Hand-over note after a visit to a mountain and flood rescue service.

They want a folding quadcopter that carries rescue loads where no vehicle gets through. We would build about 100 a year and sell it without propellers.

- **Load:** 50 kg, hung under the middle. It must hover with this for 8 minutes on one charge.
- **Propellers:** they stock 54 to 56 inch ones, 0.6 kg each, giving up to 520 N at 2,400 rpm. The hub needs a 12 mm pilot and four M5 threads on a 32 mm circle.
- **Release unit:** theirs has four M6 screws on a 44 x 88 mm rectangle, takes 24 V and 7 A, and has a four-pin round plug for a 20 mm panel socket. Unit and package together are up to 450 mm high and 450 mm wide, and must fit under the standing aircraft.
- **Size without propellers:** at most 2.0 x 2.0 m spread. Folded, at most 1.1 x 1.1 m and 1.2 m high, for their van. One person folds it, with no tools and nothing to lose in the snow.
- **Mass:** at most 60 kg with its battery, so that four people can carry it. The battery is changed without tools.
- **Landing:** 2 m/s on rough ground after the load is put down. They would like the same with the load still attached.
- **Site:** steady rain, dust and wrecked steel all round; it must still hold its heading. At night the crew must see how far the arms reach.
- **Safety:** people can stop the rotors at the aircraft and from outside their reach. One broken stop wire must not bring it down.
- **Price:** 28,000 euros, with no more than 20,000 euros of tooling in all.

We are a metalworking shop. We can't laminate carbon fibre, and nobody here is certified to weld aluminium.

## Design

**What 50 kg asks of each arm**

Built in aluminium, as it must be here, the aircraft comes to about 57.5 kg without propellers, and it still needs a parachute. Hover is therefore reckoned at the full 60 kg. With 2.4 kg of propellers and the load, 112.4 kg takes off, or 276 N per rotor. The available 520 N is 1.9 times that. The arm's worst case is 520 N upward at the rotor. Parked, its own weight pulls the other way.

1. **Motor diagonal: 2,300 mm.** Neighbouring rotors stand 1,626 mm apart, which leaves 204 mm between 56 inch (1,422 mm) propellers. A 2,100 mm diagonal would leave only 63 mm for blades on flexing arms.

2. **Arms fold downward, 514 mm from the centre.** Removable arms would be loose pieces with plugs to mate in the rain. Folded sideways, each arm's tip would reach 713 mm towards the next joint, whose axis is 727 mm away and whose sleeve has a 28 mm radius: they collide. Folded down by 94 degrees, the arms hang beside the legs. Their weight alone would let them swing out at someone, so a hook-and-loop strap ties each to its leg. At 1,200 mm it also reaches round folded propeller blades. It is choked round the leg, so that it can't get lost, and is wound up there for flight.

**A joint that lift closes**

3. **The hinge pin lies level, below the tube.** Lift gives 520 x 0.636 = 331 N m, which presses the joint's upper faces together. They lie about 58 mm above the pin, so the pin takes 5.7 kN. At 10 mm diameter, in double shear, that is 36 MPa. It turns in bronze bushes.

4. **A hooked lever holds the joint shut.** Besides its own clamping force it carries, at rest, only the arm's weight: 6.2 kg taken at the rotor gives 39 N m, or about 550 N at the keeper, 70.5 mm above the pin. A threaded collar would need many turns with cold hands. A sprung catch locks the lever. The keeper is eccentric, so the clamping force is set at assembly. The leads' passage is centred 34 mm above the pin, so they get 34 x 1.64 rad = 56 mm of slack, stored as two loose turns in the arm tube.

**Taking the lift into the middle**

5. **Arm tubes: 50 x 2 mm, 7075-T6.** At the root block's face, 520 x 0.904 = 470 N m over 3,480 mm³ gives 135 MPa. As a plain cantilever the tube bends 21 mm at full thrust; a 40 x 2 tube would bend 42 mm. Tubes are bonded, clamped and riveted, since we don't weld.

6. **Two flat decks, 56 mm apart, hold a milled block at each arm.** The moment of 490 N m becomes about 8.6 kN in each deck. Four M5 bolts at some 5 kN each would hold only about 3 kN by friction. Two round 18 mm keys on each block face therefore carry it, and the bolts only clamp. The keys see about 240 MPa at full thrust, close to yield for 6061-T6, so the blocks are 7075-T6, which is about 1.8 times as strong. The upper deck, in compression under lift, is 3 mm thick; the lower is 2 mm. The same M5 x 70 bolts reach down into the leg sockets.

**Room for battery and load between the legs**

7. **Legs splay by 19.5 degrees onto skids 886 mm apart.** At 450 mm height, 554 mm stays clear between the legs. Two crossbars brace them and carry a sheet-metal cage.

8. **The battery lies on the cage and the load hangs below it.** Inside, the upright divider leaves bays of 164.5 mm, too narrow for the 218 mm pack. On top, just under 10 mm of air below the leg sockets' flanges lets the pack lift over the rails' 6 mm end lips and slide out. The divider is the load's beam, resting over both crossbars. Load and battery put 331 N on each bar: 331 x 0.523 / 4 = 43 N m, or 47 MPa in 30 x 1.5 tube.

**Turning, powering and stopping the rotors**

9. **Direct-drive outrunners.** Estimated loaded hover takes 16.4 kW at 60 kg. Per motor, at 2,400 x √(276 / 520) = 1,748 rpm and 87% efficiency, that is 19.5 N m; full thrust takes 19.5 x 520 / 276 = 36.7 N m. A stator 26 mm long, with 17 N m rated and 33 peak, would miss both. Ours is 32 mm long, which by the ratio of lengths gives 20.9 rated and 40.6 peak. A smaller geared motor would add a reducer to lubricate at each tip. The thrust passes through the shaft and its retainer into the upper of two 6004 bearings. Vanes in the bell draw air through the windings.

10. **Speed controllers sit on the arms, in finned cases.** In the fuselage they would send three phase leads through each fold instead of two supply leads, and lose the rotor's draught. Hover takes 92 A in the phases and full thrust 173 A, so the boards' transistors, like the phase plugs, are chosen for 100 A steadily and 180 A for 10 seconds. Their cooling is to be tested.

11. **Supply: 18 cells, 66.6 V, 44 Ah.** Hover draws 246 A. Two copper plates share it out; the plus side has a 400 A main fuse and a 125 A fuse for each arm. A separate converter gives the load 24 V and 8 A.

12. **Heading, stop and lights.** Two satellite receivers 340 mm apart give the heading, because steel and the power leads would turn a compass. A tail button, for work while the rotors stand still, and a radio receiver with two hand-held buttons, one for the pilot and one for whoever stands by the aircraft, each open two stop channels; one open channel alone doesn't stop the motors. A lamp closes each arm's tip.

**Making 100 a year within the tooling sum**

- Canopy and lower fuselage: vacuum-formed from 3 mm ABS over male tools. Injection moulds of this size would take most of the tooling money. The lower shell's sides have 3 degrees of draft.
- Arm fairings: 400 small ABS mouldings a year justify one injection mould; 1.6 mm walls, drawn along the arm.
- Skid collars: moulded rubber.
- Decks and bulkheads (7075), cage panels (6061), copper bus plates, foam and rubber seals: laser-cut flat, with no bends.
- Tubes: sawn; all but the skids then get rivet holes, drilled in jigs.
- Hinge halves, levers, split tees and root blocks (7075), mounts, sockets, skid tees and controller cases (6061): milled.
- Motor bases, bell caps, lamps, shafts and pins: turned.
- Battery rails, runner and cage corners: printed in PA12, without tools.
- Controller, hub and lamp circuit boards: FR4, with their parts reflowed.
- Bought: stators, magnets, bearings, battery, converters, flight controller, receivers, fuses, plugs, straps and fasteners.

**Assembly and service**

1. Build the cage on its crossbars, then join it to the two skid-and-leg sides with the split tees.
2. Bond the root tubes into their blocks on the bench. Push them out through the lower shell until the keys drop into the lower deck, then slide the fairings and inner hinge halves on from outside.
3. Fit bus plates, fuses, converters and bulkheads.
4. Set the fuselage on the legs, lay on the upper deck and bolt through.
5. Complete each arm with controller, motor and lamp; pin it on, fit the latch and set the keeper, then plug its leads in.
6. Fit the avionics plate, canopy and battery, and wind an arm strap onto each leg. With the canopy off, four more screws free this plate and open the way to the bus plates and fuses.

**Check against the brief**

- 50 kg load: thrust ratio 1.9 at 60 kg; to be flown.
- 8 minutes: 0.8 x 44 x 66.6 / 16,400 = 0.143 h, about 8.6 minutes at 60 kg; to be tested.
- Propeller and release-unit interfaces: met, with a 12 mm pilot and four M5 threads on a 32 mm circle, and with four M6 threads on 44 x 88 mm and a four-pole socket in a 20 mm hole. 24 V, 7 A: met, with 8 A.
- Package 450 x 450 mm: met if the top 31 mm of the release unit fits between the crossbars, which leave about 260 mm (to be asked; otherwise the payload mount must reach 31 mm lower); the unit hangs from 545 mm, which leaves 95 mm below the package, and up to 514 mm height the legs leave at least 509 mm between them.
- Spread: met, 1,768 x 1,768 mm. Folded: met, 963 x 963 mm and about 1,070 mm high with the levers up.
- Folding by one person without tools: nothing comes off if the propellers' blades fold and the arms' straps hold them upward, since the hubs then stand only about 240 mm above the ground; whether the stocked ones do is to be asked, time and effort to be tested.
- 60 kg: open. The pieces come to about 55.9 kg and the leads to 1.6 kg, 57.5 kg in all. That leaves 2.5 kg for the parachute, which may be too little; to be weighed.
- Battery change without tools: met, with two straps and one plug; the pack clears its end lips with only about 4 mm to spare.
- Landing at 2 m/s without the load: not shown. The blow on a single leg, its tee and the latches, which then carry more than the arms' resting weight, has to be worked out before release, then tested. With the load attached: missed. The legs would have to be heavier; until they are worked out, the load must be put down first.
- Rain and dust: shells, controllers and lamps have seals, but the motors and fold joints are open; to be tested.
- Heading and night visibility: provided for; to be tested.
- Stop from outside the rotors' reach, and one broken wire: provided for by the two channels; to be tested. Stop at the aircraft: missed for turning rotors. The tail button lies between them, so it can only keep them from starting. Whoever stands by carries the second hand-held button; the rescue service must say whether this will do.
- Price and tooling: not costed. Formed shells, flat sheet, catalogue tube and printed rails serve them.

Weak spots: at 60 kg, loaded hover uses 19.5 of the motors' 20.9 N m, and that rating is only reckoned from their length; it is to be tested. The block keys must share the load: one alone would see about 480 MPa, close to yield even for 7075-T6. Tolerances for the size and spacing of keys and deck holes must therefore be settled before release, so that both bear. A folded arm whose strap is undone can still swing out at someone; a catch that holds it without the strap isn't in the model yet, and is needed before release. With four rotors, losing one motor loses the aircraft; it needs a parachute, whose size, place and hold on the decks have to be worked out, and nobody beneath it where it flies too low for that to open.

The model that follows has neither the parachute, nor the catch for a folded arm, nor legs for landing with the load. Next:

1. Work out the parachute and the catch for a folded arm, within the 2.5 kg that are left. Release waits for both, for the whole aircraft to be weighed and costed, for the tolerances, sums and tests named above, and for the rescue service's answers about the second hand-held button, the propellers and the release unit's top.
2. Work out the legs for landing with the load, within what is then left of the 60 kg. Release needn't wait.

design.py (build123d, millimetres) builds the pieces and their assembly, and ends with product, the parts list, where each made piece names the folder of its shop programs. Its other words: bodies: what moves as one, the first standing still; joins: how the copies of a body hold; joints: a tree, each at 0 in the pose drawn; holds_by: the pair that keeps a setting, or hand, or load; stops: copies that meet at the end of a range; springs: their two ends; cables: drawn only; order: each copy with the way it comes from, and how far; show: about six seconds of the product at work; in_place: wound, tied or threaded where it sits; carries: the load of its use; yearly: how many are made in a year; spec: the ratings, loads, sizes and flows of such a product; drives: what moves each axis; tools: tool points with their payload; balances: it walks, flies, swims or balances. Part 1 of 4:

FILE: design.py
"""Folding heavy-lift rescue quadcopter, 50 kg payload, as it stands without its propellers."""

import functools
import math

from build123d import *


X, Y, Z = Vector(1, 0, 0), Vector(0, 1, 0), Vector(0, 0, 1)
SIDES = (1, -1)
ON_BASE = (Align.CENTER, Align.CENTER, Align.MIN)
PITCH = {3: 0.5, 4: 0.7, 5: 0.8, 6: 1, 8: 1.25}
CORE = {3: 2.5, 4: 3.3, 5: 4.2, 6: 5, 8: 6.8}
CLEAR = {3: 3.4, 4: 4.5, 5: 5.5, 6: 6.6, 8: 9}
SUNK_HEAD = {3: 6.72, 4: 8.96}  # ISO 10642
LEAD_IN = 0.5
PLATE, UPPER_DECK_T, PANEL_T = 2, 3, 1.5  # most plates; the upper deck, which is in compression in flight; the cage's walls

# Layout. In an arm's own frame x runs outward along the tube's axis
ARM_Z = 913
FOLD_R = 514
MOTOR_R = 1150
ARM_D, GEAR_D = 50, 30
TUBE_WALL, LEG_WALL = {ARM_D: 2, GEAR_D: 1.5}, 2  # catalogue tubes 50 x 2, 30 x 1.5 and, for the legs, 30 x 2
CLAMP_PLAY, BOND_PLAY, DOWEL_PLAY = 0.1, 0.2, 0.02  # dowels and bushes are bonded in, since 7075 cracks under a lasting press fit
RIVET_D, RIVET_HOLE, RIVET_HEAD, RIVET_RIM, RIVET_CROWN, RIVET_BULB, RIVET_MANDREL = 4.8, 4.9, 10.1, 0.7, 2, 7, 2.95
ARM_GRIP, LEG_GRIP, BAR_GRIP, CAGE_GRIP = 5.4, 4.9, 4.4, 3.9  # from a rivet's head to its bulb

# Sleeves on the arm tube: hinge halves, controller clamp and motor mount
SLEEVE_R = 28
LAND_Z, LAND_W = 28.5, 23  # the flats that carry lugs and ears
EAR_W, EAR_Z, EAR_SCREW_Z, EAR_R = 16, -37.5, -32.7, 4
SLIT = 3
FOOT_R = 4.2

# Fold joint, from the joint face
HALF_L, HALF_LIP = 78, 13
PASSAGE, PASSAGE_Z, PASSAGE_EDGE = 40, 2, 1.5  # the sleeved leads bend over this edge when the arm is folded
HALF_RIVET, HALF_SCREWS, HALF_EAR, HALF_SLIT = 50, (48, 67), (42, 73), (30, HALF_L + SLIT)
PIN_D, PIN_Z, PIN_HEAD, PIN_PLAY, PIN_WASHER = 10, -32, (13, 2), 0.03, (6.4, 12, 1.6)
KNUCKLE_R, KNUCKLE_W, KNUCKLE_PLAY, KNUCKLE_FLAT = 10, 30, 0.1, 9.5
RECESS, RECESS_TOP, RECESS_R, CHEEK_L, CHEEK_RISE, GUSSET_L, GUSSET_END = 10.6, 11.6, 2.1, 11, 1.5, 24.5, 28
BUSH_D, BUSH_L = 12, 15  # bronze bushes 10 x 12 x 15
FOLD, STOP_DROP, STOP_L = 94, 15, 18  # folded, the outer knuckle lies flat on a buttress of the inner half, which reaches so far below and behind the pin

# Latch
LUG_W, LUG_R, LUG_FLAT, LUG_FOOT = 14, 6, 5.3, 16
PIVOT, PIVOT_D, PIVOT_HEAD = (0, 42), 6, (8, 1.5)
PIVOT_W, LEVER_WASHER = 13, (6.4, 12, 0.5)  # a wave washer DIN 137 on each side of the lug keeps the lever where it is put
KEEPER, KEEPER_D, KEEPER_R, HOOK_PLAY, HOOK_DRAW, HOOK_RAMP = (17, 38.5), 5, 6, 0.3, 0.045, 1.1  # the hook is strained by HOOK_DRAW when shut
KEEPER_BODY, KEEPER_THROW, KEEPER_SLOT, KEEPER_SCREW_L = 6, 0.4, (1, 1), 3  # an eccentric: it is turned until the lever shuts with 60 N, and locked
KEEPER_SEAT = (KEEPER[0], KEEPER[1] - KEEPER_THROW)
POST, POST_D, POST_R, POST_W = (74, 35), 4, 3.5, 6
LEVER_W, LEVER_TOP, LEVER_ROOF, LEVER_WEB, LEVER_SWING = 22, 51, 45, 9, 100
LEVER_GAP = LUG_W + 0.4
HEEL_X = (LAND_Z - PIVOT[1] - (LEVER_TOP - PIVOT[1]) * math.cos(math.radians(LEVER_SWING))) / math.sin(math.radians(LEVER_SWING))
CATCH_PIVOT, CATCH_PIN_D, CATCH_PLAY, CATCH_SWING, CATCH_HEEL = (POST[0], 42), 3, 0.1, 22, 12
TOE_GAP, TOE_PAST = 0.3, 0.8  # under the post's pin, and past its middle
CATCH_SLOT = (POST_W + 0.6, 78.8, 39.3)  # width, end and roof of the gap that straddles the post
SPRING_X, SPRING_Z, SPRING_SEAT, SPRING_POCKET = 83.2, 34, 0.5, 7
SPRING_D, SPRING_WIRE, SPRING_COILS, SPRING_FREE = 6.5, 0.8, 6, 15.5  # 13 N as fitted, 4 to 7 N at the finger
SPRING_L = LEVER_ROOF + SPRING_SEAT - SPRING_Z

# Motor mount and motor, from the rotor's axis and the tube's axis
MOUNT_ENDS, MOUNT_NECK, MOUNT_RIVET = (-63, 55), 46, -54
MOUNT_EAR, MOUNT_SCREWS, MOUNT_SLIT = (-60, 32), (-50, -14, 22), (MOUNT_ENDS[0] - SLIT, 38)
MOUNT_WINDOWS, WINDOW_Z = ((-40, -6), (6, 36)), (-17, 17)
PAD_D, PAD_Z, PILOT_H, PILOT_PLAY = 110, 35, 2, 0.06
AIR_INLET = (24, 37, 20)  # inner edge, outer radius and floor of the two openings by which the motor draws air from under the pad
PAD_FLOOR, PILOT_BORE, PAD_POCKET = 28, 34, (33.5, 18, 36)  # lightening: the floor, the pilot's bore, and place, length and width of two pockets
MOTOR_BOLTS = [(46 * math.cos(math.radians(a)), 46 * math.sin(math.radians(a))) for a in (60, 120, 240, 300)]  # M5 on a 92 circle
TUBE_END = 44
CAN_D, CAN_BORE, CAN_Z, CAN_GROOVE = 142, 136, (55, 105), (57.4, 1, 0.4)  # the groove's place, width and depth
BASE_D, CONE_Z, RIM_Z = 104, 49, 54
LABYRINTH = (66, 67.5, 56.5)  # the lip's radii and top
TROUGH = ((55, 42), (61, 45.5), (LABYRINTH[0], 49))  # radius and floor of each step
VENTS, VENT_R, VENT_W = 30, (53.5, 65.5), 7
STATOR_BORE, STATOR_D, STATOR_Z, SLOTS, POLES = 76, 128, (59, 91), 36, 42
STATOR_SHOULDER, YOKE_R, TOOTH_W, COIL_R, COIL_END = 80, 44, 4.2, (46, 61.5), 5
AIR_GAP, MAGNET_W = 0.5, 8
HUB_D, HUB_TOP, HUB_LIP, HUB_HOLES = 50, 98.5, 36, (16, 31.5, 10)
PLENUM = (25.5, 36.7, 45)  # radii and ceiling of the ring that spreads the air over the hub's holes
SHAFT_D, BEARING_D, BEARING_W, BEARING_Z, RING_D, BEARING_EDGE = 20, 42, 12, (47, 84), 27, 0.4  # bearings 6004
SHAFT_FIT, SEAT_FIT = 0.01, 0.02  # k5 on the shaft; N7 for the upper bearing, which is located both ways, while the lower one slides
WAVE_D, WAVE_T, WAVE_H = (35, 41.6), 0.5, 2  # the wave spring that preloads both bearings with 75 N
CIRCLIP_Z = (BEARING_Z[0] - WAVE_H, BEARING_Z[1])  # the faces that the circlips bear with
CIRCLIP_T, CIRCLIP_GROOVE, CIRCLIP_SLOT, CIRCLIP_LUG, CIRCLIP_B, CIRCLIP_HOLE, CIRCLIP_GAP = 1.75, 44.5, 1.85, 5.9, 4.1, 2.5, 7.1  # DIN 472 for a 42 bore
SHOULDER_D, FLANGE_D, FLANGE_T, SHAFT_SHORT, RETAINER_T, RETAINER_BORE, SHAFT_THREAD = 26, 44, 5, 0.6, 4, 8.5, 14
SPACER_L = BEARING_Z[1] - BEARING_Z[0] - BEARING_W
INNER_SPACER = (SHAFT_D + 0.1, 25)
CAP_T, CAP_EDGE, SPIGOT_BORE, SPIGOT_Z, SPIGOT_PLAY = 4, 1, 126, 94, 0.1
CAP_TOP = CAN_Z[1] + CAP_T
VANES, VANE_T, VANE_Z, FAN_EYE, FAN_ROOT, FAN_ROOF = 12, 2.5, 97.5, 54, 48, 106.5  # the fan under the cap; straight vanes serve either way of turning
CAN_SCREWS, CAN_SCREW_Z = 6, 98.5
BOSS_D, BOSS_H, HUB_CIRCLE = 12, 5, 32  # propeller hub: 12 mm pilot, four M5 on a 32 circle

# Speed controller, from the rotor's axis
ESC_ENDS, ESC_W, ESC_TOP, ESC_R, ESC_WALL = (-242, -75), 62, 69, 9, 6
ESC_BEVEL, ESC_BEVEL_ANGLE, ESC_STEP = 14, 30, (-98, 58)
ESC_FLOOR_T, ESC_RIM = 2.5, 1.2
GASKET_T, GASKET_GAP = 1.5, 1  # the case's rim stops on the floor when the foam is squeezed by a third
THERMAL_T, THERMAL_GAP = 1, 0.8  # the board's screws squeeze the soft pad by a fifth
ESC_Z = LAND_Z + ESC_FLOOR_T
FINS, FIN_PITCH, FIN_GAP, FIN_FIRST, FIN_ROOT = 14, 6.5, 4, -187, 53
END_GAPS, END_ROOT = (-227.5, -234.5), 65  # two shallow gaps leave a rib at the inboard end
ESC_BOARD_Z, ESC_BOARD_T, ESC_LAND, ESC_THREAD, ESC_BOARD_THREAD = 49.5, 2, 9, 8, 5
CAN_BAY, CAN_BAY_END, CAN_BAY_TOP = ((-218, 46), (-232, 26)), -191, 63  # start and width of the two parts of the capacitors' bay
ESC_MID, ESC_L = sum(ESC_ENDS) / 2, ESC_ENDS[1] - ESC_ENDS[0]
ESC_BOARD = (ESC_L - 2 * ESC_WALL - 2, ESC_W - 2 * ESC_WALL - 2, 4)  # length, width, corner radius
ESC_MID_LAND = -163.5  # a third pair of screws presses the bridges onto the thermal pad
FIN_GAPS = [FIN_FIRST + k * FIN_PITCH for k in range(FINS)]
COVER_GAPS = [x for x in FIN_GAPS if abs(x - ESC_MID_LAND) < FIN_PITCH]
COVER_Y, COVER_Z = 25, 58  # between the flanks, the two gaps over those screws have a higher floor, which keeps their holes blind
ESC_BOARD_HOLES = [(x, t * (ESC_BOARD[1] / 2 - 4)) for x in (4 - ESC_BOARD[0] / 2, ESC_MID_LAND - ESC_MID, ESC_BOARD[0] / 2 - 4) for t in SIDES]
ESC_SCREWS = [(x, s * (ESC_W - ESC_WALL) / 2) for x in (-225, -146, -92) for s in SIDES]
CLAMP_X, CLAMP_L, CLAMP_SHOULDER, CLAMP_EAR, CLAMP_SCREWS = -180, 50, 24, 21, (-13, 13)
CLAMP_WINDOW, CLAMP_WINDOW_X, CLAMP_WINDOW_Z = 9, 8.5, (-4, 17)
CLAMP_FIXINGS, CLAMP_THREAD = [(s * 17, t * 19) for s in SIDES for t in SIDES], 6.5
PORT_D, PORT_SEAL_T, PORT_SQUEEZE = 22, 4, 0.5  # the leads' way from the tube into the controller, shut by two rubber discs
POWER_LEAD, PHASE_LEAD, SIGNAL_LEAD, LAMP_LEAD, LEAD_ASIDE = 6.5, 5.4, 4, 3, 7
FOLD_SLEEVE, PLUG_SLIT = 18, 0.4  # the braid round the leads at the fold; the slits by which a rubber disc is clipped over leads that have plugs
FEED_LEAD, FEED_ASIDE, DATA_LEAD, DATA_ASIDE = 14, 8.5, 3.5, 12.5  # 50 mm2 silicone, and the battery's data lead
ROOT_LEADS = ((0, -5, POWER_LEAD), (0, 5, POWER_LEAD), (9, 6, SIGNAL_LEAD))  # where minus, plus and signal enter the root tube
SLACK_X, SLACK_L, SLACK_R, SLACK_TURNS = 635, 245, 14, 2  # loose turns in the arm tube, which pay out 56 mm as the arm folds
PHASE_Y, PHASE_Z, PHASE_HOLE = (-12.6, 12.6, 0), 37.6, 8
PHASE_BULLET, PHASE_SOCKET_L, PHASE_PLUG = 5.5, 15, (10, 5)
BRIDGE_PITCH, POWER_PAD, ESC_PLUG_Y = 23, 5, 8
PHASE_PADS = [-154.5 + k * BRIDGE_PITCH for k in range(3)]
LEAD_SPOTS = [*[(CLAMP_X - s * POWER_PAD, 0) for s in SIDES], *[(x, 0) for x in PHASE_PADS]]  # plus, minus and the three phases
LEAD_HOLE, LEAD_RELIEF = 4, (8, 1.4)  # the leads are soldered through the board, under reliefs in the case

# Lamp: its own z runs outward from the mount's end
LAMP_D, LAMP_L, LAMP_SPIGOT, LAMP_BACK, LAMP_FLOOR = 56, 11, 10, (20, -5), -1
LAMP_THREAD, LAMP_PITCH, LAMP_THREAD_Z, LAMP_RELIEF, LAMP_RELIEF_Z, LAMP_SEAL_Z = 48, 1, 2.5, 48.4, 0.5, 8  # M48 x 1
LAMP_SCREW_Z, LAMP_SCREW_DEPTH, LAMP_BOARD_THREAD = -4.8, 6, 5  # every thread in the sealed body is blind
LAMP_BOARD_D, LAMP_BOARD_HOLES, LAMP_PORT, LAMP_SEAL_T, BOARD_T = 40, ((-14, 0), (14, 0)), 8, 3, 1.6
LENS_RIM, LENS_DOME, LENS_SKIRT, LENS_LEAD, LENS_BORE, LENS_FLOOR = 2, 9, 7.5, 0.7, 42, 1
LENS_GROOVE, SEAL_CORD, LENS_GROOVE_W = 46, 1.5, 2.4  # O-ring 46 x 1.5
PRISM_D, PRISM_PITCH = 5, 5.6
PRISMS = [(PRISM_PITCH * (i + j / 2), PRISM_PITCH * j * math.sin(math.radians(60))) for i in range(-3, 4) for j in range(-3, 4) if abs(i + j) <= 3]

# Fuselage. The canopy's corners stand over its rim; the tail repeats the nose
NOSE, CORNER = (81, -276, 0), (211, -146, 0)
BROW, PEAK, EAVE, TEMPLE, NAPE = (76, -255, 24), (155, -178, 43), (210.4, -138, 16), (99, -110, 102), (102, 45, 102)
BEAK_FOOT, BEAK_TIP, BEAK_SHOULDER = (33, -248, 27), (17, -175, 107), (34, -165, 97)
CROWN_FOOT, CROWN_WING, CROWN_END = (30, -208, 50), (60, -100, 99), (46, 45, 107)
GILLS, GILL_R, GILL_LIFT = (((44, -229), (76, -127)), ((58, -240), (87, -156))), 6.5, 3
SCOOP_X, SCOOP_L, SCOOP_R, SCOOP_LIFT = 190, 90, 12, 5  # a hollow in each shoulder
CANOPY_WALL, TUB_WALL, SHELL_R, TUB_DRAFT = 2.45, 2.1, 4, 3
CANOPY_SCREW_Y = 90
BLOCK_H, BLOCK_W, BLOCK_L, BLOCK_LIP, BLOCK_WAIST, BLOCK_BOLTS = 56, 72, 76, 3, 40, 60
ROOT_PASSAGE, BLOCK_HOLE = 44, (22.2, 8)  # for the leads; place and size of the four holes that lighten a block
KEY_D, KEY_X, KEY_H, KEY_PLAY, KEY_EDGE = 18, (-28, 8), 1.4, 0.05, 0.4  # round keys on a block pass the arm's moment into the decks, so that these only need bolts
LEG_Y = 147
BLOCK_R = LEG_Y * math.sqrt(2)
DECK_LOW, DECK_HIGH = ARM_Z - BLOCK_H / 2, ARM_Z + BLOCK_H / 2  # the faces that bear on the root blocks
FLOOR_Z = DECK_LOW - PLATE
TUB_Z = FLOOR_Z - TUB_WALL
SEAL_W, SEAL_T, SEAL_GAP, UPPER_DECK_L = 3.5, 3, 2, 412
CANOPY_Z = DECK_HIGH + SEAL_GAP
CORNER_R = (CORNER[0] - CORNER[1]) / math.sqrt(2)
ROOT_END = FOLD_R - HALF_L - 0.5
ROOT_ROWS = ((246, 89, 7), (290, 79, 13), (335, 63, 21), (385, 55.6, 25), (ROOT_END, 53.6, 26.4))  # x, width, corner radius
ROOT_WALL, ROOT_DRAFT, ROOT_SEAT, ROOT_GAP = 1.6, 0.55, 3, 0.8
ROOT_COLLAR = ((246, 91.4, 59.8, 8.2), (263, 88.4, 59.4, 10.5))  # x, width, height and corner radius of the band next to the fuselage
ROOT_HOLE, ROOT_SEAL = 53, (ARM_D - 0.4, 54.5, 8)  # a foam ring shuts the gap between tube and shell
ROOT_FACE = Plane((CORNER_R + ROOT_GAP, 0, DECK_HIGH - ARM_Z), z_dir=Vector(1, 0, -math.tan(math.radians(TUB_DRAFT))))
BULKHEAD_AT, BULKHEAD_L, BULKHEAD_WINDOW, TAB_L, TAB_AT, SLOT_PLAY = 150, 160, (90, 48, 14), 20, 55, 0.3
TRIM_LAP, TRIM_WALL = 3.5, 1.2
HATCH, HATCH_SLOT = (122, 110, 24), (236, 56)  # over the bus plates, and over both fuses
ARM_HATCH, LOWER_WINDOW, DECK_WINDOW = (50, 150, 50), (95, 150, 44), (166, 194, 140)  # from, to and width: over each arm's fuse and plugs; lightening
SIGNAL_HOLE, SIGNAL_HOLE_D = 96, 12.7  # the flight converters' leads come up here
DECK_BOLTS = [((BLOCK_R + s * BLOCK_BOLTS / 2), t * BLOCK_BOLTS / 2) for s in SIDES for t in SIDES]

# Power and avionics
BUS_T, BUS_R, BUS_ARM, BUS_LUG_R, BUS_SHEET = 3, 33, 20, 45, (126, 0.5)
BUS_POSTS, POST_FLATS, POST_STUD, POST_THREAD = ((24, 0), (-24, 0), (0, 24), (0, -24)), 16, 8, (6.5, 5.5)  # hexagon insulators; the depth of their lower and upper inserts
BUS_TWIST = 11  # the minus plate lies upside down, so that a key reaches its screws between the ears of the plus plate
BUS_OUT, BUS_ASIDE = BUS_LUG_R * math.cos(math.radians(BUS_TWIST)), BUS_LUG_R * math.sin(math.radians(BUS_TWIST))
ARM_EARS, FEED_EAR, TAP_EARS = (45, 135, 225, 315), 90, (270, 0, 180)  # the taps feed the payload's converter and the two flight converters
CLINCH = {6: (8.7, 0.9, 11, 4), 8: (10.5, 1.4, 12.7, 5.5)}  # self-clinching nuts: shank and its length, body and its height
BUS_LIFT, BUS_GAP = 15, 14
MINUS_Z = DECK_LOW + BUS_LIFT
PLUS_Z = MINUS_Z + BUS_T + BUS_GAP
FUSE_PITCH, FUSE_T, FEED_TURN, FUSE_INSERT = 61, 2, 10, (8, 12)  # ANL fuse, M8
FUSE_POST = (BUS_ASIDE, BUS_OUT + FUSE_PITCH)
ARM_FUSE_PITCH, ARM_FUSE_T, ARM_FUSE_INSERT = 30, 1, (6, 8)  # MIDI fuse, M6
BULLETS, BULLET_SHELL, BULLET_PALM, BULLET_ENDS, BULLET_PLUG = {-1: 8, 1: 7}, 2.5, (11, 2), (9, 33), (12, 20)  # minus and plus differ, so that they can't be swapped
FEED_LUG = (8, 18, 3, 12.4, 35, 9.6, 17)  # bolt, palm width and thickness, tube, its end, bore and length
TAP_LUG, TAP_FUSE, TAP_FUSE_Y, TAP_Z = (6, 10, 1.7, 5.5, 18, 3.8, 8), (16, 36, 22), -116, DECK_LOW + 12
INLET, INLET_D = (0, 205), 40
STOP_COLLAR, STOP_THREAD, STOP_HEAD, STOP_RISE, STOP_TRAVEL, STOP_DEEP, STOP_TAB = (20, 5), (16, 9.5), (30, 14), 27, 4, 28, 6
GX_THREAD, GX_FLANGE, GX_BACK, GX_CUP, GX_BORE, GX_CIRCLE, GX_CONTACT, GX_NUT = (20, 13), (24, 2.5), 8.5, 5, 17, 11, (2, 3, 24), (23, 2)
CONVERTER_Y, CONVERTER = -205, (100, 60, 24)
CONVERTER_HOLES = [(s * 42, t * 22) for s in SIDES for t in SIDES]
SUPPLY_X, SUPPLY, SUPPLY_HOLES = 120, (32, 50, 18), ((0, 18), (0, -18))  # the two flight converters
FLOOR_SCREWS = [*[(x, y + CONVERTER_Y) for x, y in CONVERTER_HOLES], *[(s * SUPPLY_X + x, y) for s in SIDES for x, y in SUPPLY_HOLES]]
TAIL_Z, STOP_X, SOCKET_X, STOP_HOLE, SOCKET_HOLE = ARM_Z - 2, 42, -42, 16.2, 20.2
HUB_SIZE, HUB_CORNER, HUB_LIFT = 84, 16, 10
HUB_PORTS = {"supply": 2, "payload": 2, "stop": 16, "radio": 20, "remote": 16, "autopilot": -14, "second supply": -12}  # along their edges of the hub board
HUB_BOARD_HOLES = ((36, 12), (-36, -12), (-12, 36), (12, -36))
DECK_TOP = DECK_HIGH + UPPER_DECK_T
LID, LID_SCREWS, LID_TOP = (156, 88, 8), [(s * 72, t * 20) for s in SIDES for t in SIDES], DECK_TOP + PLATE  # the avionics plate over the hatch
TRAY, TRAY_POSTS, TRAY_LIFT, DAMPER = (128, 110), [(s * 56, t * 28) for s in SIDES for t in SIDES], 20, 15
TRAY_Z = LID_TOP + TRAY_LIFT + DAMPER
AUTOPILOT, PILOT_PORTS, AUTOPILOT_HOLES = (44, 94, 16), (28, 39), [(s * 17, t * 40) for s in SIDES for t in SIDES]
GNSS_Y, GNSS = 170, (66, 18)  # two aerials 340 apart give the heading, since the power leads would turn a compass
RADIO_X, RADIO, REMOTE = 135, (44, 80, 20), (40, 60, 18)

# Landing gear
SPLAY = 19.5
SKID_X, SKID_L = 443, 712
COLLAR_D, COLLAR_L, COLLAR_Y, COLLAR_RIBS, COLLAR_ROOT, COLLAR_GROOVE = 54, 60, 292, 4, 44, 6
SKID_Z = COLLAR_D / 2
BAR_Z = 540
FITTING_D, STEM_D = 35, 34.8
FOOT_L, FOOT_H, FOOT_FLOOR, FOOT_RIVET = 60, 70, 19, 52
TEE_LEG, TEE_BAR, TEE_GAP, TEE_EAR_T, TEE_EAR_R, TEE_EAR_AT, BAR_SHORT = (-20, 38), 63, 1, 4.5, 4.2, 21.5, 23
TEE_BORES = (GEAR_D + CLAMP_PLAY, GEAR_D + 0.06)  # for the leg and for the crossbar
TEE_RIVET, BAR_RIVET = 26, 45  # the saddle is riveted to both tubes
SOCKET_T, SOCKET_BOSS, SOCKET_EAR, SOCKET_L, SOCKET_FLOOR, SOCKET_BLEND, SOCKET_RIVET = 7, (10, 3.1), 7, 70, 13, 8, 52  # the bosses are higher than the shell's unstretched sheet
SOCKET_Z = FLOOR_Z - SOCKET_BOSS[1]
LEG_RUN = (SOCKET_Z - SKID_Z) / math.cos(math.radians(SPLAY))
LEG_L = round(LEG_RUN - FOOT_FLOOR - SOCKET_FLOOR, 1)
LEG_UP = Vector(-math.sin(math.radians(SPLAY)), 0, math.cos(math.radians(SPLAY)))
LEG_OUT = Vector(LEG_UP.Z, 0, -LEG_UP.X)
LEG_TOP = Vector(SKID_X - LEG_Y + LEG_UP.X * LEG_RUN, 0, 0)  # where the leg's axis meets the socket's top
TEE_X = SKID_X - (BAR_Z - SKID_Z) * math.tan(math.radians(SPLAY))
BAR_L = round(2 * (TEE_X - BAR_SHORT))
ARM_STRAP_TURNS, ARM_STRAP_PITCH, ARM_STRAP_AT = 9, 1.3, 50  # the strap that ties a folded arm, as wound up on its leg just above the tee

# Cage and battery
CAGE_W, CAGE_L, CAGE_H, PANEL_R = 334, 350, 196, 3
CAGE_Z = BAR_Z + GEAR_D / 2
CAGE_TOP = CAGE_Z + CAGE_H
SLAT_W, SLAT_PITCH, SLAT_FIRST, SLAT_RUN, SLAT_Z, GUSSET = 15, 43.5, 22.5, 28, (22, 72), (39, 34)
TOP_SLATS = (95, 142)
CUBE, CUBE_L, CUBE_Z_HOLE, CUBE_X_HOLE, CUBE_THREAD = 12, 26, 14, 21, 7.6
CUBE_X, CUBE_Y, CUBE_Z = CAGE_W / 2 - PANEL_T - CUBE / 2, CAGE_L / 2 - PANEL_T, CAGE_H / 2 - PLATE - CUBE / 2
EDGE_SCREW_Y, CORNER_ANGLE = 75, (20, 3, 28)  # the second screw along each upper edge; leg, wall and length of the angles on the upper corners
DIVIDER_TABS, DIVIDER_SCREW_Y, DIVIDER_BLOCK_X = (-125, 125), 70, -(PLATE + CUBE) / 2
CAGE_RIVET_X = 45  # rivets through the floor locate the cage on the crossbars
TIE_X, TIE_W, TIE_T, TIE_SLOT = 143, 4.8, 1.3, (7, 3)
PAYLOAD, PAYLOAD_FIN, PAYLOAD_BOLTS, PAYLOAD_BOLT_Z = (64, 110, 10), (8, 70, 26), (-22, 22), 17
PAYLOAD_HOLES = [(s * 22, t * 44) for s in SIDES for t in SIDES]  # four M6 for a winch or release unit
PAYLOAD_FIXINGS = [(s * 24, t * 20) for s in SIDES for t in SIDES]  # they take a swinging load into the floor
BATTERY, BATTERY_R, BATTERY_FOOT_R, BATTERY_LAYERS, BATTERY_GRIP = (218, 338, 108), 9, 2, 9, (90, 20, 10, 82)  # the grips' length, width, depth and height
RAIL_T, RAIL_W, RAIL_SIDE, RAIL_LIP, RAIL_RAMP, RAIL_PLAY, SCREW_SUNK = 4, 18, (3, 8), 6, 3, 0.5, 0.4  # the pack drops in between the rails' end lips
RAIL_X, RAIL_SCREW_X, RAIL_SCREWS, RUNNER = BATTERY[0] / 2 + RAIL_PLAY, 101, (-140, -48, 48, 140), (24, 160)
BATTERY_Z = CAGE_TOP + RAIL_T
STRAP_Y, STRAP_W, STRAP_T, STRAP_NOTCH = 94, 20, 1.2, 1.5
PLUG, PLUG_AT, PLUG_PINS = (26, 70, 44), (-45, BATTERY_Z + 36), (-14, 14)


# ---------------------------------------------------------------- features that many pieces share


def facing(at, along):
    """The place of a part whose own z points along that way."""
    return Location(Plane(Vector(at), z_dir=Vector(along)))


def outline(corners, plane=Plane.XY):
    """A face through corners (u, v), or (u, v, radius) where one is rounded."""
    with BuildSketch() as flat:
        Polygon(*[c[:2] for c in corners], align=None)
        for c in corners:
            if len(c) > 2:
                fillet(flat.vertices().sort_by_distance(c[:2])[0], c[2])
    face = flat.face()
    return plane * (face if face.normal_at().Z > 0 else -face)


def turned(corners):
    """The solid of a profile of corners (radius, z) about Z."""
    with BuildPart() as solid:
        revolve(outline(corners, Plane.XZ), axis=Axis.Z)
    return solid.part


def drill(at, along, d, depth, lead=0.0):
    """Cuts a hole from a point on a face, with a 45 degree lead-in if one is asked for."""
    mouth = [(0, -0.3), (d / 2 + lead, -0.3), (d / 2 + lead, 0), (d / 2, lead)] if lead else [(0, 0), (d / 2, 0)]
    add(facing(at, along) * turned([*mouth, (d / 2, depth), (0, depth)]), mode=Mode.SUBTRACT)


def tap(at, along, d, depth):
    """Cuts a blind metric thread, with its core hole two pitches deeper and the drill's point."""
    core, floor = CORE[d] / 2, depth + 2 * PITCH[d]
    add(facing(at, along) * turned([(0, 0), (d / 2, 0), (d / 2, depth), (core, depth), (core, floor), (0, floor + core * math.tan(math.radians(20)))]), mode=Mode.SUBTRACT)


def sink(at, along, d, depth):
    """Cuts the seat and clearance hole of a countersunk screw."""
    drill(at, along, CLEAR[d], depth, (SUNK_HEAD[d] - CLEAR[d]) / 2)


def ring(bore, d, length, edge=0.0):
    with BuildPart() as part:
        with BuildSketch():
            Circle(d / 2)
            Circle(bore / 2, mode=Mode.SUBTRACT)
        extrude(amount=length)
        if edge:
            chamfer(part.edges().filter_by(GeomType.CIRCLE), edge)
    return part.part


def polar(r, angle, z=0):
    return Vector(r * math.cos(math.radians(angle)), r * math.sin(math.radians(angle)), z)


def touch(point, centre, r, side):
    """Where a line from the point touches the circle; side 1 lies counterclockwise of the point."""
    way = Vector(point) - Vector(centre)
    spot = Vector(centre) + polar(r, math.degrees(math.atan2(way.Y, way.X) + side * math.acos(r / way.length)))
    return spot.X, spot.Y


def sleeve_section(x, top):
    """A sleeve across the tube: round, with a land below, and above a land of half-width top (None: round)."""
    low = touch((LAND_W / 2, -LAND_Z), (0, 0), SLEEVE_R, 1)
    with BuildSketch(Plane.YZ.offset(x)) as section:
        with BuildLine():
            Polyline((0, -LAND_Z), (LAND_W / 2, -LAND_Z), low)
            high = (0, SLEEVE_R) if top is None else (SLEEVE_R, 0) if top == SLEEVE_R else touch((top, LAND_Z), (0, 0), SLEEVE_R, -1)
            RadiusArc(low, high, -SLEEVE_R)
            if top:
                Polyline(high, (top, LAND_Z), (0, LAND_Z))
            mirror(about=Plane.YZ)
        make_face()
    return section.sketch


def clamp_ears(ends, screws, slit):
    """Adds the ears under a sleeve, slits them between two places along it, and drills them for M4 screws."""
    a, b = sorted(ends)
    side = [(a, -LAND_Z + 1), (a, EAR_Z, EAR_R), (b, EAR_Z, EAR_R), (b, -LAND_Z + 1)]
    extrude(outline(side, Plane.XZ), amount=EAR_W / 2, both=True)
    with BuildSketch(Plane.XY.offset(EAR_Z)) as gap:
        SlotArc(Edge.make_line((slit[0], 0), (slit[1], 0)), SLIT)
    extrude(gap.sketch, amount=-EAR_Z / 2, mode=Mode.SUBTRACT)
    for x in screws:
        drill((x, -EAR_W / 2, EAR_SCREW_Z), Y, CLEAR[4], EAR_W / 2)
        drill((x, 0, EAR_SCREW_Z), Y, 4, EAR_W / 2)


def tube(d, length, holes=(), wall=None):
    """A tube along X from 0; holes: (x, way, diameter), each through one wall."""
    with BuildPart() as part:
        with BuildSketch(Plane.YZ):
            Circle(d / 2)
            Circle(d / 2 - (wall or TUBE_WALL[d]), mode=Mode.SUBTRACT)
        extrude(amount=length)
        for x, way, hole in holes:
            drill((x, 0, 0), way, hole, d)
    return part.part


# ---------------------------------------------------------------- fuselage


def aft(p):
    return p[0], -p[1], p[2]


def port(p):
    return -p[0], p[1], p[2]


def shifted(p, x=0, y=0, z=0):
    return p[0] + x, p[1] + y, p[2] + z


DOME = [
    (NOSE, port(NOSE), BROW), (BROW, port(BROW), TEMPLE), (TEMPLE, port(TEMPLE), NAPE), (aft(BROW), port(aft(BROW)), NAPE), (aft(NOSE), port(aft(NOSE)), aft(BROW)),
    (NOSE, PEAK, TEMPLE), (NOSE, CORNER, PEAK), (EAVE, PEAK, TEMPLE), (CORNER, aft(CORNER), EAVE), (EAVE, aft(EAVE), NAPE),
    (aft(NOSE), aft(PEAK), NAPE), (aft(NOSE), aft(CORNER), aft(PEAK)), (aft(EAVE), aft(PEAK), NAPE),
]
BEAK = [
    (BEAK_FOOT, port(BEAK_FOOT), BEAK_TIP), (BEAK_TIP, port(BEAK_TIP), CROWN_END), (TEMPLE, port(TEMPLE), shifted(TEMPLE, y=10, z=-100)),
    (BEAK_FOOT, BEAK_TIP, BEAK_SHOULDER), (shifted(BEAK_FOOT, 5), shifted(BEAK_FOOT, 5, 100), BEAK_SHOULDER), (BEAK_TIP, BEAK_SHOULDER, shifted(BEAK_SHOULDER, y=60)),
]
CROWN = [
    (CROWN_FOOT, port(CROWN_FOOT), shifted(BEAK_TIP, y=10)), (BEAK_TIP, port(BEAK_TIP), CROWN_END), (CROWN_END, port(CROWN_END), shifted(CROWN_END, y=75, z=-40)),
    (shifted(BEAK_TIP, y=10), CROWN_END, CROWN_WING), (CROWN_FOOT, shifted(BEAK_SHOULDER, -6, -3, 3), CROWN_WING), (shifted(CROWN_WING, 8), shifted(CROWN_WING, 8, 100), shifted(CROWN_WING, 18, 0, -100)),
]


def faceted(facets, heart, floor, inset):
    """The body round the point heart that the facets (three corners each) and their mirror images bound, with rounded creases."""
    with BuildPart() as lump:
        with Locations((0, 0, floor - 2 * inset)):
            Box(600, 700, 200, align=ON_BASE)
        for corners in facets + [tuple(map(port, f)) for f in facets if port(f[0]) != f[1]]:
            a, b, c = map(Vector, corners)
            out = (b - a).cross(c - a).normalized()
            out = out if out.dot(a - Vector(heart)) > 0 else -out
            split(bisect_by=Plane(a - out * SHELL_R, z_dir=out), keep=Keep.BOTTOM)
        offset(amount=SHELL_R - inset, kind=Kind.ARC)
    return lump.part


def furrow(a, b, out, r, lift, inset):
    """A round-ended groove between two points of a facet that faces the way out."""
    plane = Plane((a + b) / 2 + out.normalized() * lift, x_dir=b - a, z_dir=out)
    with BuildPart() as groove:
        with BuildSketch(plane):
            SlotCenterToCenter((b - a).length - r, 2 * (r + inset))
            split(bisect_by=Plane.XZ)
        revolve(axis=Axis(plane.origin, plane.x_dir))
    return groove.part


def gill(ends, side, inset):
    """A groove in the canopy's forehead."""
    rise = (TEMPLE[2] - BROW[2]) / (TEMPLE[1] - BROW[1])
    a, b = (Vector(side * x, y, BROW[2] + (y - BROW[1]) * rise) for x, y in ends)
    return furrow(a, b, Vector(0, -rise, 1), GILL_R, GILL_LIFT, inset)


def scoop(side, inset):
    """A hollow in the canopy's shoulder."""
    rise = (NAPE[2] - EAVE[2]) / (EAVE[0] - NAPE[0])
    a, b = (Vector(side * SCOOP_X, s * SCOOP_L / 2, EAVE[2] + (EAVE[0] - SCOOP_X) * rise) for s in SIDES)
    return furrow(a, b, Vector(side * rise, 0, 1), SCOOP_R, SCOOP_LIFT, inset)


@functools.cache
def hood(inset):
    """The canopy as a solid, so far inside its outer face."""
    with BuildPart() as solid:
        add(faceted(DOME, (0, 0, 20), -12, inset))
        add([gill(ends, side, inset) for ends in GILLS for side in SIDES], mode=Mode.SUBTRACT)
        add([scoop(side, inset) for side in SIDES], mode=Mode.SUBTRACT)
        add(faceted(BEAK, (0, -150, 40), 23, inset))
        add(faceted(CROWN, (0, -50, 70), 58, inset))
    return solid.part


SKIRT_LEAN = (CORNER[0] - EAVE[0]) / EAVE[2]
CANOPY_SCREW_Z = DECK_TOP + CUBE / 2 - CANOPY_Z
CANOPY_SCREWS = [(s, t * CANOPY_SCREW_Y) for s in SIDES for t in SIDES]
CANOPY_BLOCK_X = CORNER[0] - CANOPY_WALL - SKIRT_LEAN * (CANOPY_SCREW_Z + CUBE / 2) - CUBE / 2 - 0.05


def make_canopy():
    with BuildPart() as canopy:
        add(hood(0))
        add(hood(CANOPY_WALL), mode=Mode.SUBTRACT)
        split(bisect_by=Plane.XY)
        for side, y in CANOPY_SCREWS:
            drill((side * (CORNER[0] + 1), y, CANOPY_SCREW_Z), X * -side, CLEAR[4], 6)
    return canopy.part


def rim(inset, radius):
    """The fuselage's plan, so far inside its rim."""
    half = [NOSE, CORNER, aft(CORNER), aft(NOSE)]
    with BuildSketch() as plan:
        Polygon(*[p[:2] for p in half + [port(p) for p in half[::-1]]], align=None)
        if inset:
            offset(amount=-inset, kind=Kind.INTERSECTION)
        if radius:
            fillet(plan.vertices(), radius)
    return plan.sketch


def hull(inset, above=0):
    """The lower fuselage as a solid, so far inside its outer face, and carried on above its rim."""
    lean = math.tan(math.radians(TUB_DRAFT))
    with BuildPart() as solid:
        loft([Pos(0, 0, z) * rim(inset + (DECK_HIGH - z) * lean, 0) for z in (TUB_Z + inset, DECK_HIGH + above)], ruled=True)
        fillet(solid.edges() - solid.edges().group_by(Axis.Z)[-1], SHELL_R - inset)
    return solid.part


ARMS = [Rot(0, 0, 45 + 90 * k) * Pos(0, 0, ARM_Z) for k in range(4)]
BOLT_SPOTS = [(arm * Pos(x, y)).position for arm in ARMS for x, y in DECK_BOLTS]
KEY_SPOTS = [(arm * Pos(BLOCK_R + x, 0)).position for arm in ARMS for x in KEY_X]
ARM_FUSE_POSTS = [tuple((arm * Pos(BUS_OUT + ARM_FUSE_PITCH, -BUS_ASIDE)).position)[:2] for arm in ARMS]
POST_SCREWS = [*BUS_POSTS, *ARM_FUSE_POSTS, FUSE_POST]
TAIL_OUT = Vector(0, math.cos(math.radians(TUB_DRAFT)), -math.sin(math.radians(TUB_DRAFT)))
TAIL_Y = -NOSE[1] - (DECK_HIGH - TAIL_Z) * math.tan(math.radians(TUB_DRAFT))
TUB_HOLES = [  # at, along, diameter
    *[(polar(CORNER_R + 2, 45 + 90 * k, ARM_Z), polar(-1, 45 + 90 * k), ROOT_HOLE) for k in range(4)],
    *[(Vector(x, TAIL_Y, TAIL_Z) + TAIL_OUT, -TAIL_OUT, d) for x, d in ((STOP_X, STOP_HOLE), (SOCKET_X, SOCKET_HOLE))],
    *[(Vector(p.X, p.Y, TUB_Z - 1), Z, SOCKET_BOSS[0] + 0.5) for p in BOLT_SPOTS],
    *[(Vector(x, y, TUB_Z - 1), Z, CLEAR[4]) for x, y in FLOOR_SCREWS],
    *[(Vector(x, y, TUB_Z - 1), Z, CLEAR[5]) for x, y in POST_SCREWS],
    (Vector(*INLET, TUB_Z - 1), Z, INLET_D),
]


def make_lower_fuselage():
    with BuildPart() as tub:
        add(hull(0))
        add(hull(TUB_WALL, 2), mode=Mode.SUBTRACT)
        for at, along, d in TUB_HOLES:
            drill(at, along, d, 9)
    return tub.part


def make_canopy_gasket():  # closed-cell foam, squeezed by a third
    with BuildPart() as gasket:
        extrude(rim(0, SHELL_R), amount=SEAL_T)
        extrude(rim(SEAL_W, 2), amount=SEAL_T, mode=Mode.SUBTRACT)
    return gasket.part


def windows(start, end, width, count, angle):
    """Cuts openings between two radii, evenly round the deck."""
    with PolarLocations((start + end) / 2, count, angle):
        RectangleRounded(end - start, width, 12, mode=Mode.SUBTRACT)


def deck_cuts():
    """Cuts what both decks share: the holes for the root blocks' bolts and keys, the bulkheads' slots, and a window along each flank."""
    with Locations(*[(p.X, p.Y) for p in BOLT_SPOTS]):
        Circle(CLEAR[5] / 2, mode=Mode.SUBTRACT)
    with Locations(*[(p.X, p.Y) for p in KEY_SPOTS]):
        Circle(KEY_D / 2, mode=Mode.SUBTRACT)
    with PolarLocations(BULKHEAD_AT, 4):
        with GridLocations(0, 2 * TAB_AT, 1, 2):
            Rectangle(PLATE + SLOT_PLAY, TAB_L + SLOT_PLAY, mode=Mode.SUBTRACT)
    windows(*DECK_WINDOW, 2, 0)


def make_lower_deck():
    with BuildPart() as deck:
        with BuildSketch():
            add(rim(8.5, 6))
            Rectangle(600, 2 * (CONVERTER[1] / 2 - CONVERTER_Y + 3), mode=Mode.INTERSECT)
            deck_cuts()
            windows(*LOWER_WINDOW, 4, 45)
            with Locations(*FLOOR_SCREWS):
                Circle(CLEAR[4] / 2, mode=Mode.SUBTRACT)
            with Locations(*POST_SCREWS):
                Circle(CLEAR[5] / 2, mode=Mode.SUBTRACT)
            with Locations(INLET):
                Circle(INLET_D / 2 + 5, mode=Mode.SUBTRACT)  # clears the grommet
        extrude(amount=PLATE)
    return deck.part


def make_upper_deck():
    with BuildPart() as deck:
        with BuildSketch():
            add(rim(SEAL_W + 0.7, 6))
            Rectangle(600, UPPER_DECK_L, mode=Mode.INTERSECT)
            deck_cuts()
            with PolarLocations(SIGNAL_HOLE, 2):
                Circle(SIGNAL_HOLE_D / 2, mode=Mode.SUBTRACT)
            RectangleRounded(*HATCH, mode=Mode.SUBTRACT)
            SlotOverall(*HATCH_SLOT, rotation=90, mode=Mode.SUBTRACT)
            windows(*ARM_HATCH, 4, 45)
            with Locations(*[(s * CANOPY_BLOCK_X, y - s * (CUBE_X_HOLE - CUBE_Z_HOLE)) for s, y in CANOPY_SCREWS]):
                Circle(CLEAR[4] / 2, mode=Mode.SUBTRACT)
            with Locations(*LID_SCREWS):
                Circle(3 / 2, mode=Mode.SUBTRACT)
        extrude(amount=UPPER_DECK_T)
    return deck.part


def make_bulkhead():
    """A shear web between the decks: bonded to the lower one, and tabbed into the upper one, which unbolts."""
    with BuildPart() as bulkhead:
        with BuildSketch():
            RectangleRounded(BULKHEAD_L, BLOCK_H, 2)
            with GridLocations(2 * TAB_AT, 0, 2, 1):
                RectangleRounded(TAB_L, BLOCK_H + 2 * PLATE - 0.4, 0.8)
            RectangleRounded(*BULKHEAD_WINDOW, mode=Mode.SUBTRACT)
        extrude(amount=PLATE)
    return bulkhead.part


BLOCK_HOLES = [(BLOCK_L / 2, s * BLOCK_HOLE[0], t * BLOCK_HOLE[0]) for s in SIDES for t in SIDES]


def make_root_block():
    with BuildPart() as block:
        with BuildSketch():
            RectangleRounded(BLOCK_L, BLOCK_W, 5)
            with GridLocations(0, 2 * SLEEVE_R + 20, 1, 2):
                RectangleRounded(BLOCK_WAIST, 20, 8.5, mode=Mode.SUBTRACT)
            with GridLocations(BLOCK_BOLTS, BLOCK_BOLTS, 2, 2):
                Circle(CLEAR[5] / 2, mode=Mode.SUBTRACT)
        extrude(amount=BLOCK_H / 2, both=True)
        r, top = (KEY_D - KEY_PLAY) / 2, BLOCK_H / 2 + KEY_H
        with Locations(*[(x, 0) for x in KEY_X]):
            add(turned([(0, -top), (r - KEY_EDGE, -top), (r, KEY_EDGE - top), (r, top - KEY_EDGE), (r - KEY_EDGE, top), (0, top)]))
        drill((BLOCK_L / 2, 0, 0), -X, ARM_D + BOND_PLAY, BLOCK_L - BLOCK_LIP, LEAD_IN)
        drill((-BLOCK_L / 2, 0, 0), X, ROOT_PASSAGE, BLOCK_L)
        for at in BLOCK_HOLES:
            drill(at, -X, BLOCK_HOLE[1], BLOCK_L)
        drill((0, -SLEEVE_R, 0), Y, RIVET_HOLE, 2 * SLEEVE_R)
    return block.part


ROOT_TUBE_X = BLOCK_R - BLOCK_L / 2 + BLOCK_LIP
ROOT_TUBE_L = round(FOLD_R - HALF_LIP - ROOT_TUBE_X, 1)
ROOT_TUBE_HOLES = [(x - ROOT_TUBE_X, Y * side, RIVET_HOLE) for x in (BLOCK_R, FOLD_R - HALF_RIVET) for side in SIDES]
ARM_TUBE_X = FOLD_R + HALF_LIP
ARM_TUBE_L = MOTOR_R + TUBE_END - ARM_TUBE_X
ARM_TUBE_HOLES = [*[(x - ARM_TUBE_X, Y * side, RIVET_HOLE) for x in (FOLD_R + HALF_RIVET, MOTOR_R + MOUNT_RIVET) for side in SIDES], (MOTOR_R + CLAMP_X - ARM_TUBE_X, Z, PORT_D)]
TEE_RUN = (BAR_Z - SKID_Z) / LEG_UP.Z
LEG_HOLES = [(x - FOOT_FLOOR, way, RIVET_HOLE) for x, way in ((FOOT_RIVET, Z), (TEE_RUN + TEE_RIVET, Y), (LEG_RUN - SOCKET_RIVET, Z))]
BAR_HOLES = [hole for side in SIDES for hole in ((BAR_L / 2 + side * (TEE_X - BAR_RIVET), Y * side, RIVET_HOLE), (BAR_L / 2 + side * CAGE_RIVET_X, Z, RIVET_HOLE))]


def make_root_tube():
    return tube(ARM_D, ROOT_TUBE_L, ROOT_TUBE_HOLES)


def make_arm_tube():
    return tube(ARM_D, ARM_TUBE_L, ARM_TUBE_HOLES)


def make_root_seal():
    return ring(*ROOT_SEAL)


def root_body(inset):
    """The taper from the fuselage's corner into the round arm, so far inside its outer face."""
    with BuildPart() as body:
        for x, width, r in ROOT_ROWS:
            height = ROOT_ROWS[-1][1] + 2 * (ROOT_END - x) * math.tan(math.radians(ROOT_DRAFT))
            with BuildSketch(Plane.YZ.offset(x)):
                RectangleRounded(width - 2 * inset, height - 2 * inset, r - inset)
        loft()
        for x, width, height, r in ROOT_COLLAR:
            with BuildSketch(Plane.YZ.offset(x - inset)):
                RectangleRounded(width - 2 * inset, height - 2 * inset, r - inset)
        loft()
    return body.part


def make_arm_root():
    """A fairing that is bonded to the root tube at its narrow end; it stops short of the fuselage, so that the arm may flex."""
    with BuildPart() as root:
        add(root_body(0))
        add(root_body(ROOT_WALL), mode=Mode.SUBTRACT)
        add(facing((ROOT_END, 0, 0), -X) * ring(ARM_D + BOND_PLAY, ARM_D + ROOT_WALL + 1, ROOT_SEAT))
        split(bisect_by=ROOT_FACE)
    return root.part


# ---------------------------------------------------------------- fold joint and latch


def stop_face(along):
    """A point of the outer knuckle's underside, which lies on the inner half when folded, so far below the pin."""
    lean = math.radians(FOLD - 90)
    return RECESS * math.sin(lean) + along * math.cos(lean), PIN_Z - RECESS * math.cos(lean) + along * math.sin(lean)


STOP_FROM = (RECESS * math.cos(math.radians(FOLD - 90)) - KNUCKLE_R) / math.sin(math.radians(FOLD - 90))


def hinge_half(way):
    """The sleeve, cheeks, knuckles and ears of a hinge half; way is 1 for the outer half and -1 for the inner."""
    bottom, fork = PIN_Z - KNUCKLE_R, KNUCKLE_W / 2 + KNUCKLE_PLAY
    under = [stop_face(STOP_FROM), stop_face(STOP_DROP + 1)] if way > 0 else [(-CHEEK_L, bottom + CHEEK_RISE)]
    foot = [(way * GUSSET_L, -LAND_Z, FOOT_R), (way * GUSSET_END, -LAND_Z), (way * GUSSET_END, 0)]
    with BuildPart() as half:
        extrude(sleeve_section(0, LAND_W / 2), amount=way * HALF_L, dir=X)
        extrude(outline([(0, 0), (0, bottom), *under, *foot], Plane.XZ), amount=SLEEVE_R, both=True)
        if way < 0:
            extrude(outline([(-RECESS, 0), (-RECESS, PIN_Z - STOP_DROP), (-STOP_L, PIN_Z - STOP_DROP), *foot], Plane.XZ), amount=KNUCKLE_W / 2, both=True)
        with BuildSketch(Plane.XZ):
            with Locations((0, PIN_Z)):
                Circle(KNUCKLE_R)
            add(outline([(0, PIN_Z + KNUCKLE_FLAT), (0, bottom), (-way * RECESS, bottom), (-way * RECESS, PIN_Z + KNUCKLE_FLAT)]), mode=Mode.INTERSECT)
        extrude(amount=SLEEVE_R, both=True)
        with BuildSketch(Plane.YZ.offset(-RECESS)):  # room for the other half's knuckles
            with Locations(*([(s * (KNUCKLE_W / 2 + 15), PIN_Z + RECESS_TOP - 15) for s in SIDES] if way > 0 else [(0, PIN_Z + RECESS_TOP - 15)])):
                RectangleRounded(30 if way > 0 else 2 * fork, 30, RECESS_R)
        extrude(amount=2 * RECESS, mode=Mode.SUBTRACT)
        drill((way * HALF_L, 0, 0), X * -way, ARM_D + CLAMP_PLAY, HALF_L - HALF_LIP, LEAD_IN)
        drill((0, 0, PASSAGE_Z), X * way, PASSAGE, HALF_L, PASSAGE_EDGE)
        clamp_ears([way * x for x in HALF_EAR], [way * x for x in HALF_SCREWS], [way * x for x in HALF_SLIT])
        drill((way * HALF_RIVET, -SLEEVE_R, 0), Y, RIVET_HOLE, 2 * SLEEVE_R)
    return half.part

def lug(centre, r, feet):
    """The side of a lug on the land: an eye, and two flanks that run out in round feet."""
    a, b = (feet[0], LAND_Z), (feet[1], LAND_Z)
    with BuildSketch(Plane.XZ) as side:
        with BuildLine():
            left, right = touch(a, centre, r, -1), touch(b, centre, r, 1)
            ThreePointArc(left, (centre[0], centre[1] + r), right)
            Polyline(right, b, (b[0] + 5, LAND_Z), (b[0] + 5, LAND_Z - 1), (a[0] - 5, LAND_Z - 1), (a[0] - 5, LAND_Z), a, left)
        make_face()
        fillet([side.vertices().sort_by_distance(p)[0] for p in (a, b)], FOOT_R)
    return side.sketch


def make_inner_hinge_half():
    with BuildPart() as half:
        with BuildSketch(Plane.XZ) as side:  # the eye overhangs the joint face
            foot, chin = (-LUG_FOOT, LAND_Z), (PIVOT[0] + math.sqrt(LUG_R**2 - LUG_FLAT**2), PIVOT[1] - LUG_FLAT)
            back = touch(foot, PIVOT, LUG_R, -1)
            with BuildLine():
                ThreePointArc(back, (PIVOT[0], PIVOT[1] + LUG_R), chin)
                Polyline(chin, (0, chin[1]), (0, LAND_Z - 1), (-LUG_FOOT - 5, LAND_Z - 1), (-LUG_FOOT - 5, LAND_Z), foot, back)
            make_face()
            fillet(side.vertices().sort_by_distance(foot)[0], FOOT_R)
        extrude(amount=PIVOT_W / 2, both=True)
        add(hinge_half(-1))
        drill((PIVOT[0], -PIVOT_W / 2, PIVOT[1]), Y, PIVOT_D, PIVOT_W)
        drill((0, SLEEVE_R, PIN_Z), -Y, PIN_D, 2 * SLEEVE_R, LEAD_IN)
    return half.part


def make_outer_hinge_half():
    with BuildPart() as half:
        extrude(lug(KEEPER_SEAT, KEEPER_R, (KEEPER[0] - 9, KEEPER[0] + 13)), amount=LUG_W / 2, both=True)
        extrude(lug(POST, POST_R, (POST[0] - 7, POST[0] + 12)), amount=POST_W / 2, both=True)
        split(bisect_by=Plane.YZ.offset(HALF_L), keep=Keep.BOTTOM)
        add(hinge_half(1))
        drill((KEEPER_SEAT[0], -LUG_W / 2, KEEPER_SEAT[1]), Y, KEEPER_BODY, LUG_W)
        drill((KEEPER_SEAT[0], 0, KEEPER_SEAT[1]), Z, 3, KEEPER_R + 1)  # for the keeper's set screw
        drill((POST[0], -POST_W / 2, POST[1]), Y, POST_D + DOWEL_PLAY, POST_W)
        drill((0, -KNUCKLE_W / 2, PIN_Z), Y, BUSH_D + DOWEL_PLAY, KNUCKLE_W)
    return half.part


def headed_pin(d, length, head, thread, depth):
    """A pin from z = 0 down, whose far end is tapped for the screw that keeps it."""
    r = d / 2
    with BuildPart() as pin:
        add(turned([(0, head[1]), (head[0] / 2 - 0.8, head[1]), (head[0] / 2, head[1] - 0.8), (head[0] / 2, 0), (r, 0), (r, 0.4 - length), (r - 0.4, -length), (0, -length)]))
        tap((0, 0, -length), Z, thread, depth)
    return pin.part


HINGE_PIN = (PIN_D - PIN_PLAY, 2 * SLEEVE_R, PIN_HEAD, 6, 10)
LEVER_PIN = (PIVOT_D - PIN_PLAY, LEVER_W, PIVOT_HEAD, 4, 10)


def make_hinge_pin():
    return headed_pin(*HINGE_PIN)


def make_lever_pin():
    return headed_pin(*LEVER_PIN)


def make_keeper_pin():
    """Its body turns in the lug; the hooks bear on its two ends, which stand off toward +x. A screwdriver sets it by the slot."""
    with BuildPart() as pin:
        Cylinder((KEEPER_BODY - PIN_PLAY) / 2, LUG_W)
        with Locations((KEEPER_THROW, 0, 0)):
            Cylinder(KEEPER_D / 2, LEVER_W)
        with Locations((0, 0, LEVER_W / 2)):
            Box(2 * KEEPER_BODY, KEEPER_SLOT[0], 2 * KEEPER_SLOT[1], mode=Mode.SUBTRACT)
    return pin.part


def make_latch_lever():
    """A channel whose two flanges hook behind the keeper pin. A ramp draws the joint's faces tight; past it the hook runs round the pivot, so that no load lifts it.
    Shut, the flanges lie on the post's pin. Their sloping backs ride over the keeper if the arm is raised with the lever down."""
    reach = math.dist(PIVOT, KEEPER)
    seat = math.degrees(math.atan2(KEEPER[1] - PIVOT[1], KEEPER[0] - PIVOT[0]))
    rest, face, slot = POST[1] + POST_D / 2, reach + KEEPER_D / 2 - HOOK_DRAW, KEEPER_D + HOOK_PLAY
    side = [(HEEL_X, LEVER_TOP), (-8, 38, 4), (-4, 35.5, 4), (9, 34, 8), (19, 29.5), (24, 29.5, 4), (37, rest, 6), (89.5, rest, 1), (92, 41, 2), (87, 46.5, 4)]
    with BuildPart() as lever:
        extrude(outline(side, Plane.XZ), amount=LEVER_W / 2, both=True)
        with BuildSketch(Plane.XZ):
            SlotArc(Edge.make_three_point_arc(*[Vector(PIVOT) + polar(face - slot / 2, seat - turn) for turn in (-2, 20, 45)]), slot)
            mouth = [polar(r, seat - turn) + Vector(PIVOT) for r, turn in ((face - 0.02, 7), (face + HOOK_RAMP, 26), (reach, 45), (reach, 7))]
            add(outline([(p.X, p.Y) for p in mouth]))
            with Locations(PIVOT):
                Circle(PIVOT_D / 2)
            with Locations(CATCH_PIVOT):
                Circle((CATCH_PIN_D + DOWEL_PLAY) / 2)
        extrude(amount=LEVER_W, both=True, mode=Mode.SUBTRACT)
        with Locations((0, 0, LEVER_ROOF)):
            Box(300, LEVER_GAP, 30, align=(Align.CENTER, Align.CENTER, Align.MAX), mode=Mode.SUBTRACT)
        with BuildSketch():
            with Locations((LEVER_WEB - 20, 0)):
                RectangleRounded(40, LEVER_GAP, 3.2)
        extrude(amount=LEVER_TOP + 1, mode=Mode.SUBTRACT)
        drill((SPRING_X, 0, LEVER_ROOF), Z, SPRING_POCKET, SPRING_SEAT)
    return lever.part


def make_safety_catch():
    """Its toe snaps under the post's pin; a finger under the tail frees it and lifts the lever."""
    x, swing = CATCH_PIVOT[0], math.radians(CATCH_SWING)
    heel = (x + CATCH_HEEL, CATCH_PIVOT[1] + (LEVER_ROOF - CATCH_PIVOT[1] - CATCH_HEEL * math.sin(swing)) / math.cos(swing))
    under = POST[1] - POST_D / 2 - TOE_GAP
    side = [(68, LEVER_ROOF), (68, 42.5), (72, 39.4), (76.8, 39.4, 1.6), (76.8, under, 1.6), (x - TOE_PAST, under), (x - TOE_PAST, under - 0.4), (77.4, 29.3), (79.5, 29.3), (82, 32.5, 2), (91, 33, 3),
            (97, 30.6, 3), (104, 30.6, 6), (111, 32.4), (110.6, 34), (104, 32.4, 6), (98.5, 32.6, 3), (92, 37.5, 6), heel, (x, 44.6), (71, LEVER_ROOF)]
    with BuildPart() as catch:
        extrude(outline(side, Plane.XZ), amount=LUG_W / 2, both=True)
        with BuildSketch():
            with Locations((CATCH_SLOT[1] - 10, 0)):
                RectangleRounded(20, CATCH_SLOT[0], 1.6)
        extrude(amount=CATCH_SLOT[2], mode=Mode.SUBTRACT)
        drill((x, -LUG_W / 2, CATCH_PIVOT[1]), Y, CATCH_PIN_D + CATCH_PLAY, LUG_W)
        drill((SPRING_X, 0, SPRING_Z), Z, SPRING_POCKET, 10)
    return catch.part


def make_catch_spring():
    return ring(SPRING_D - 2 * SPRING_WIRE, SPRING_D, SPRING_L)
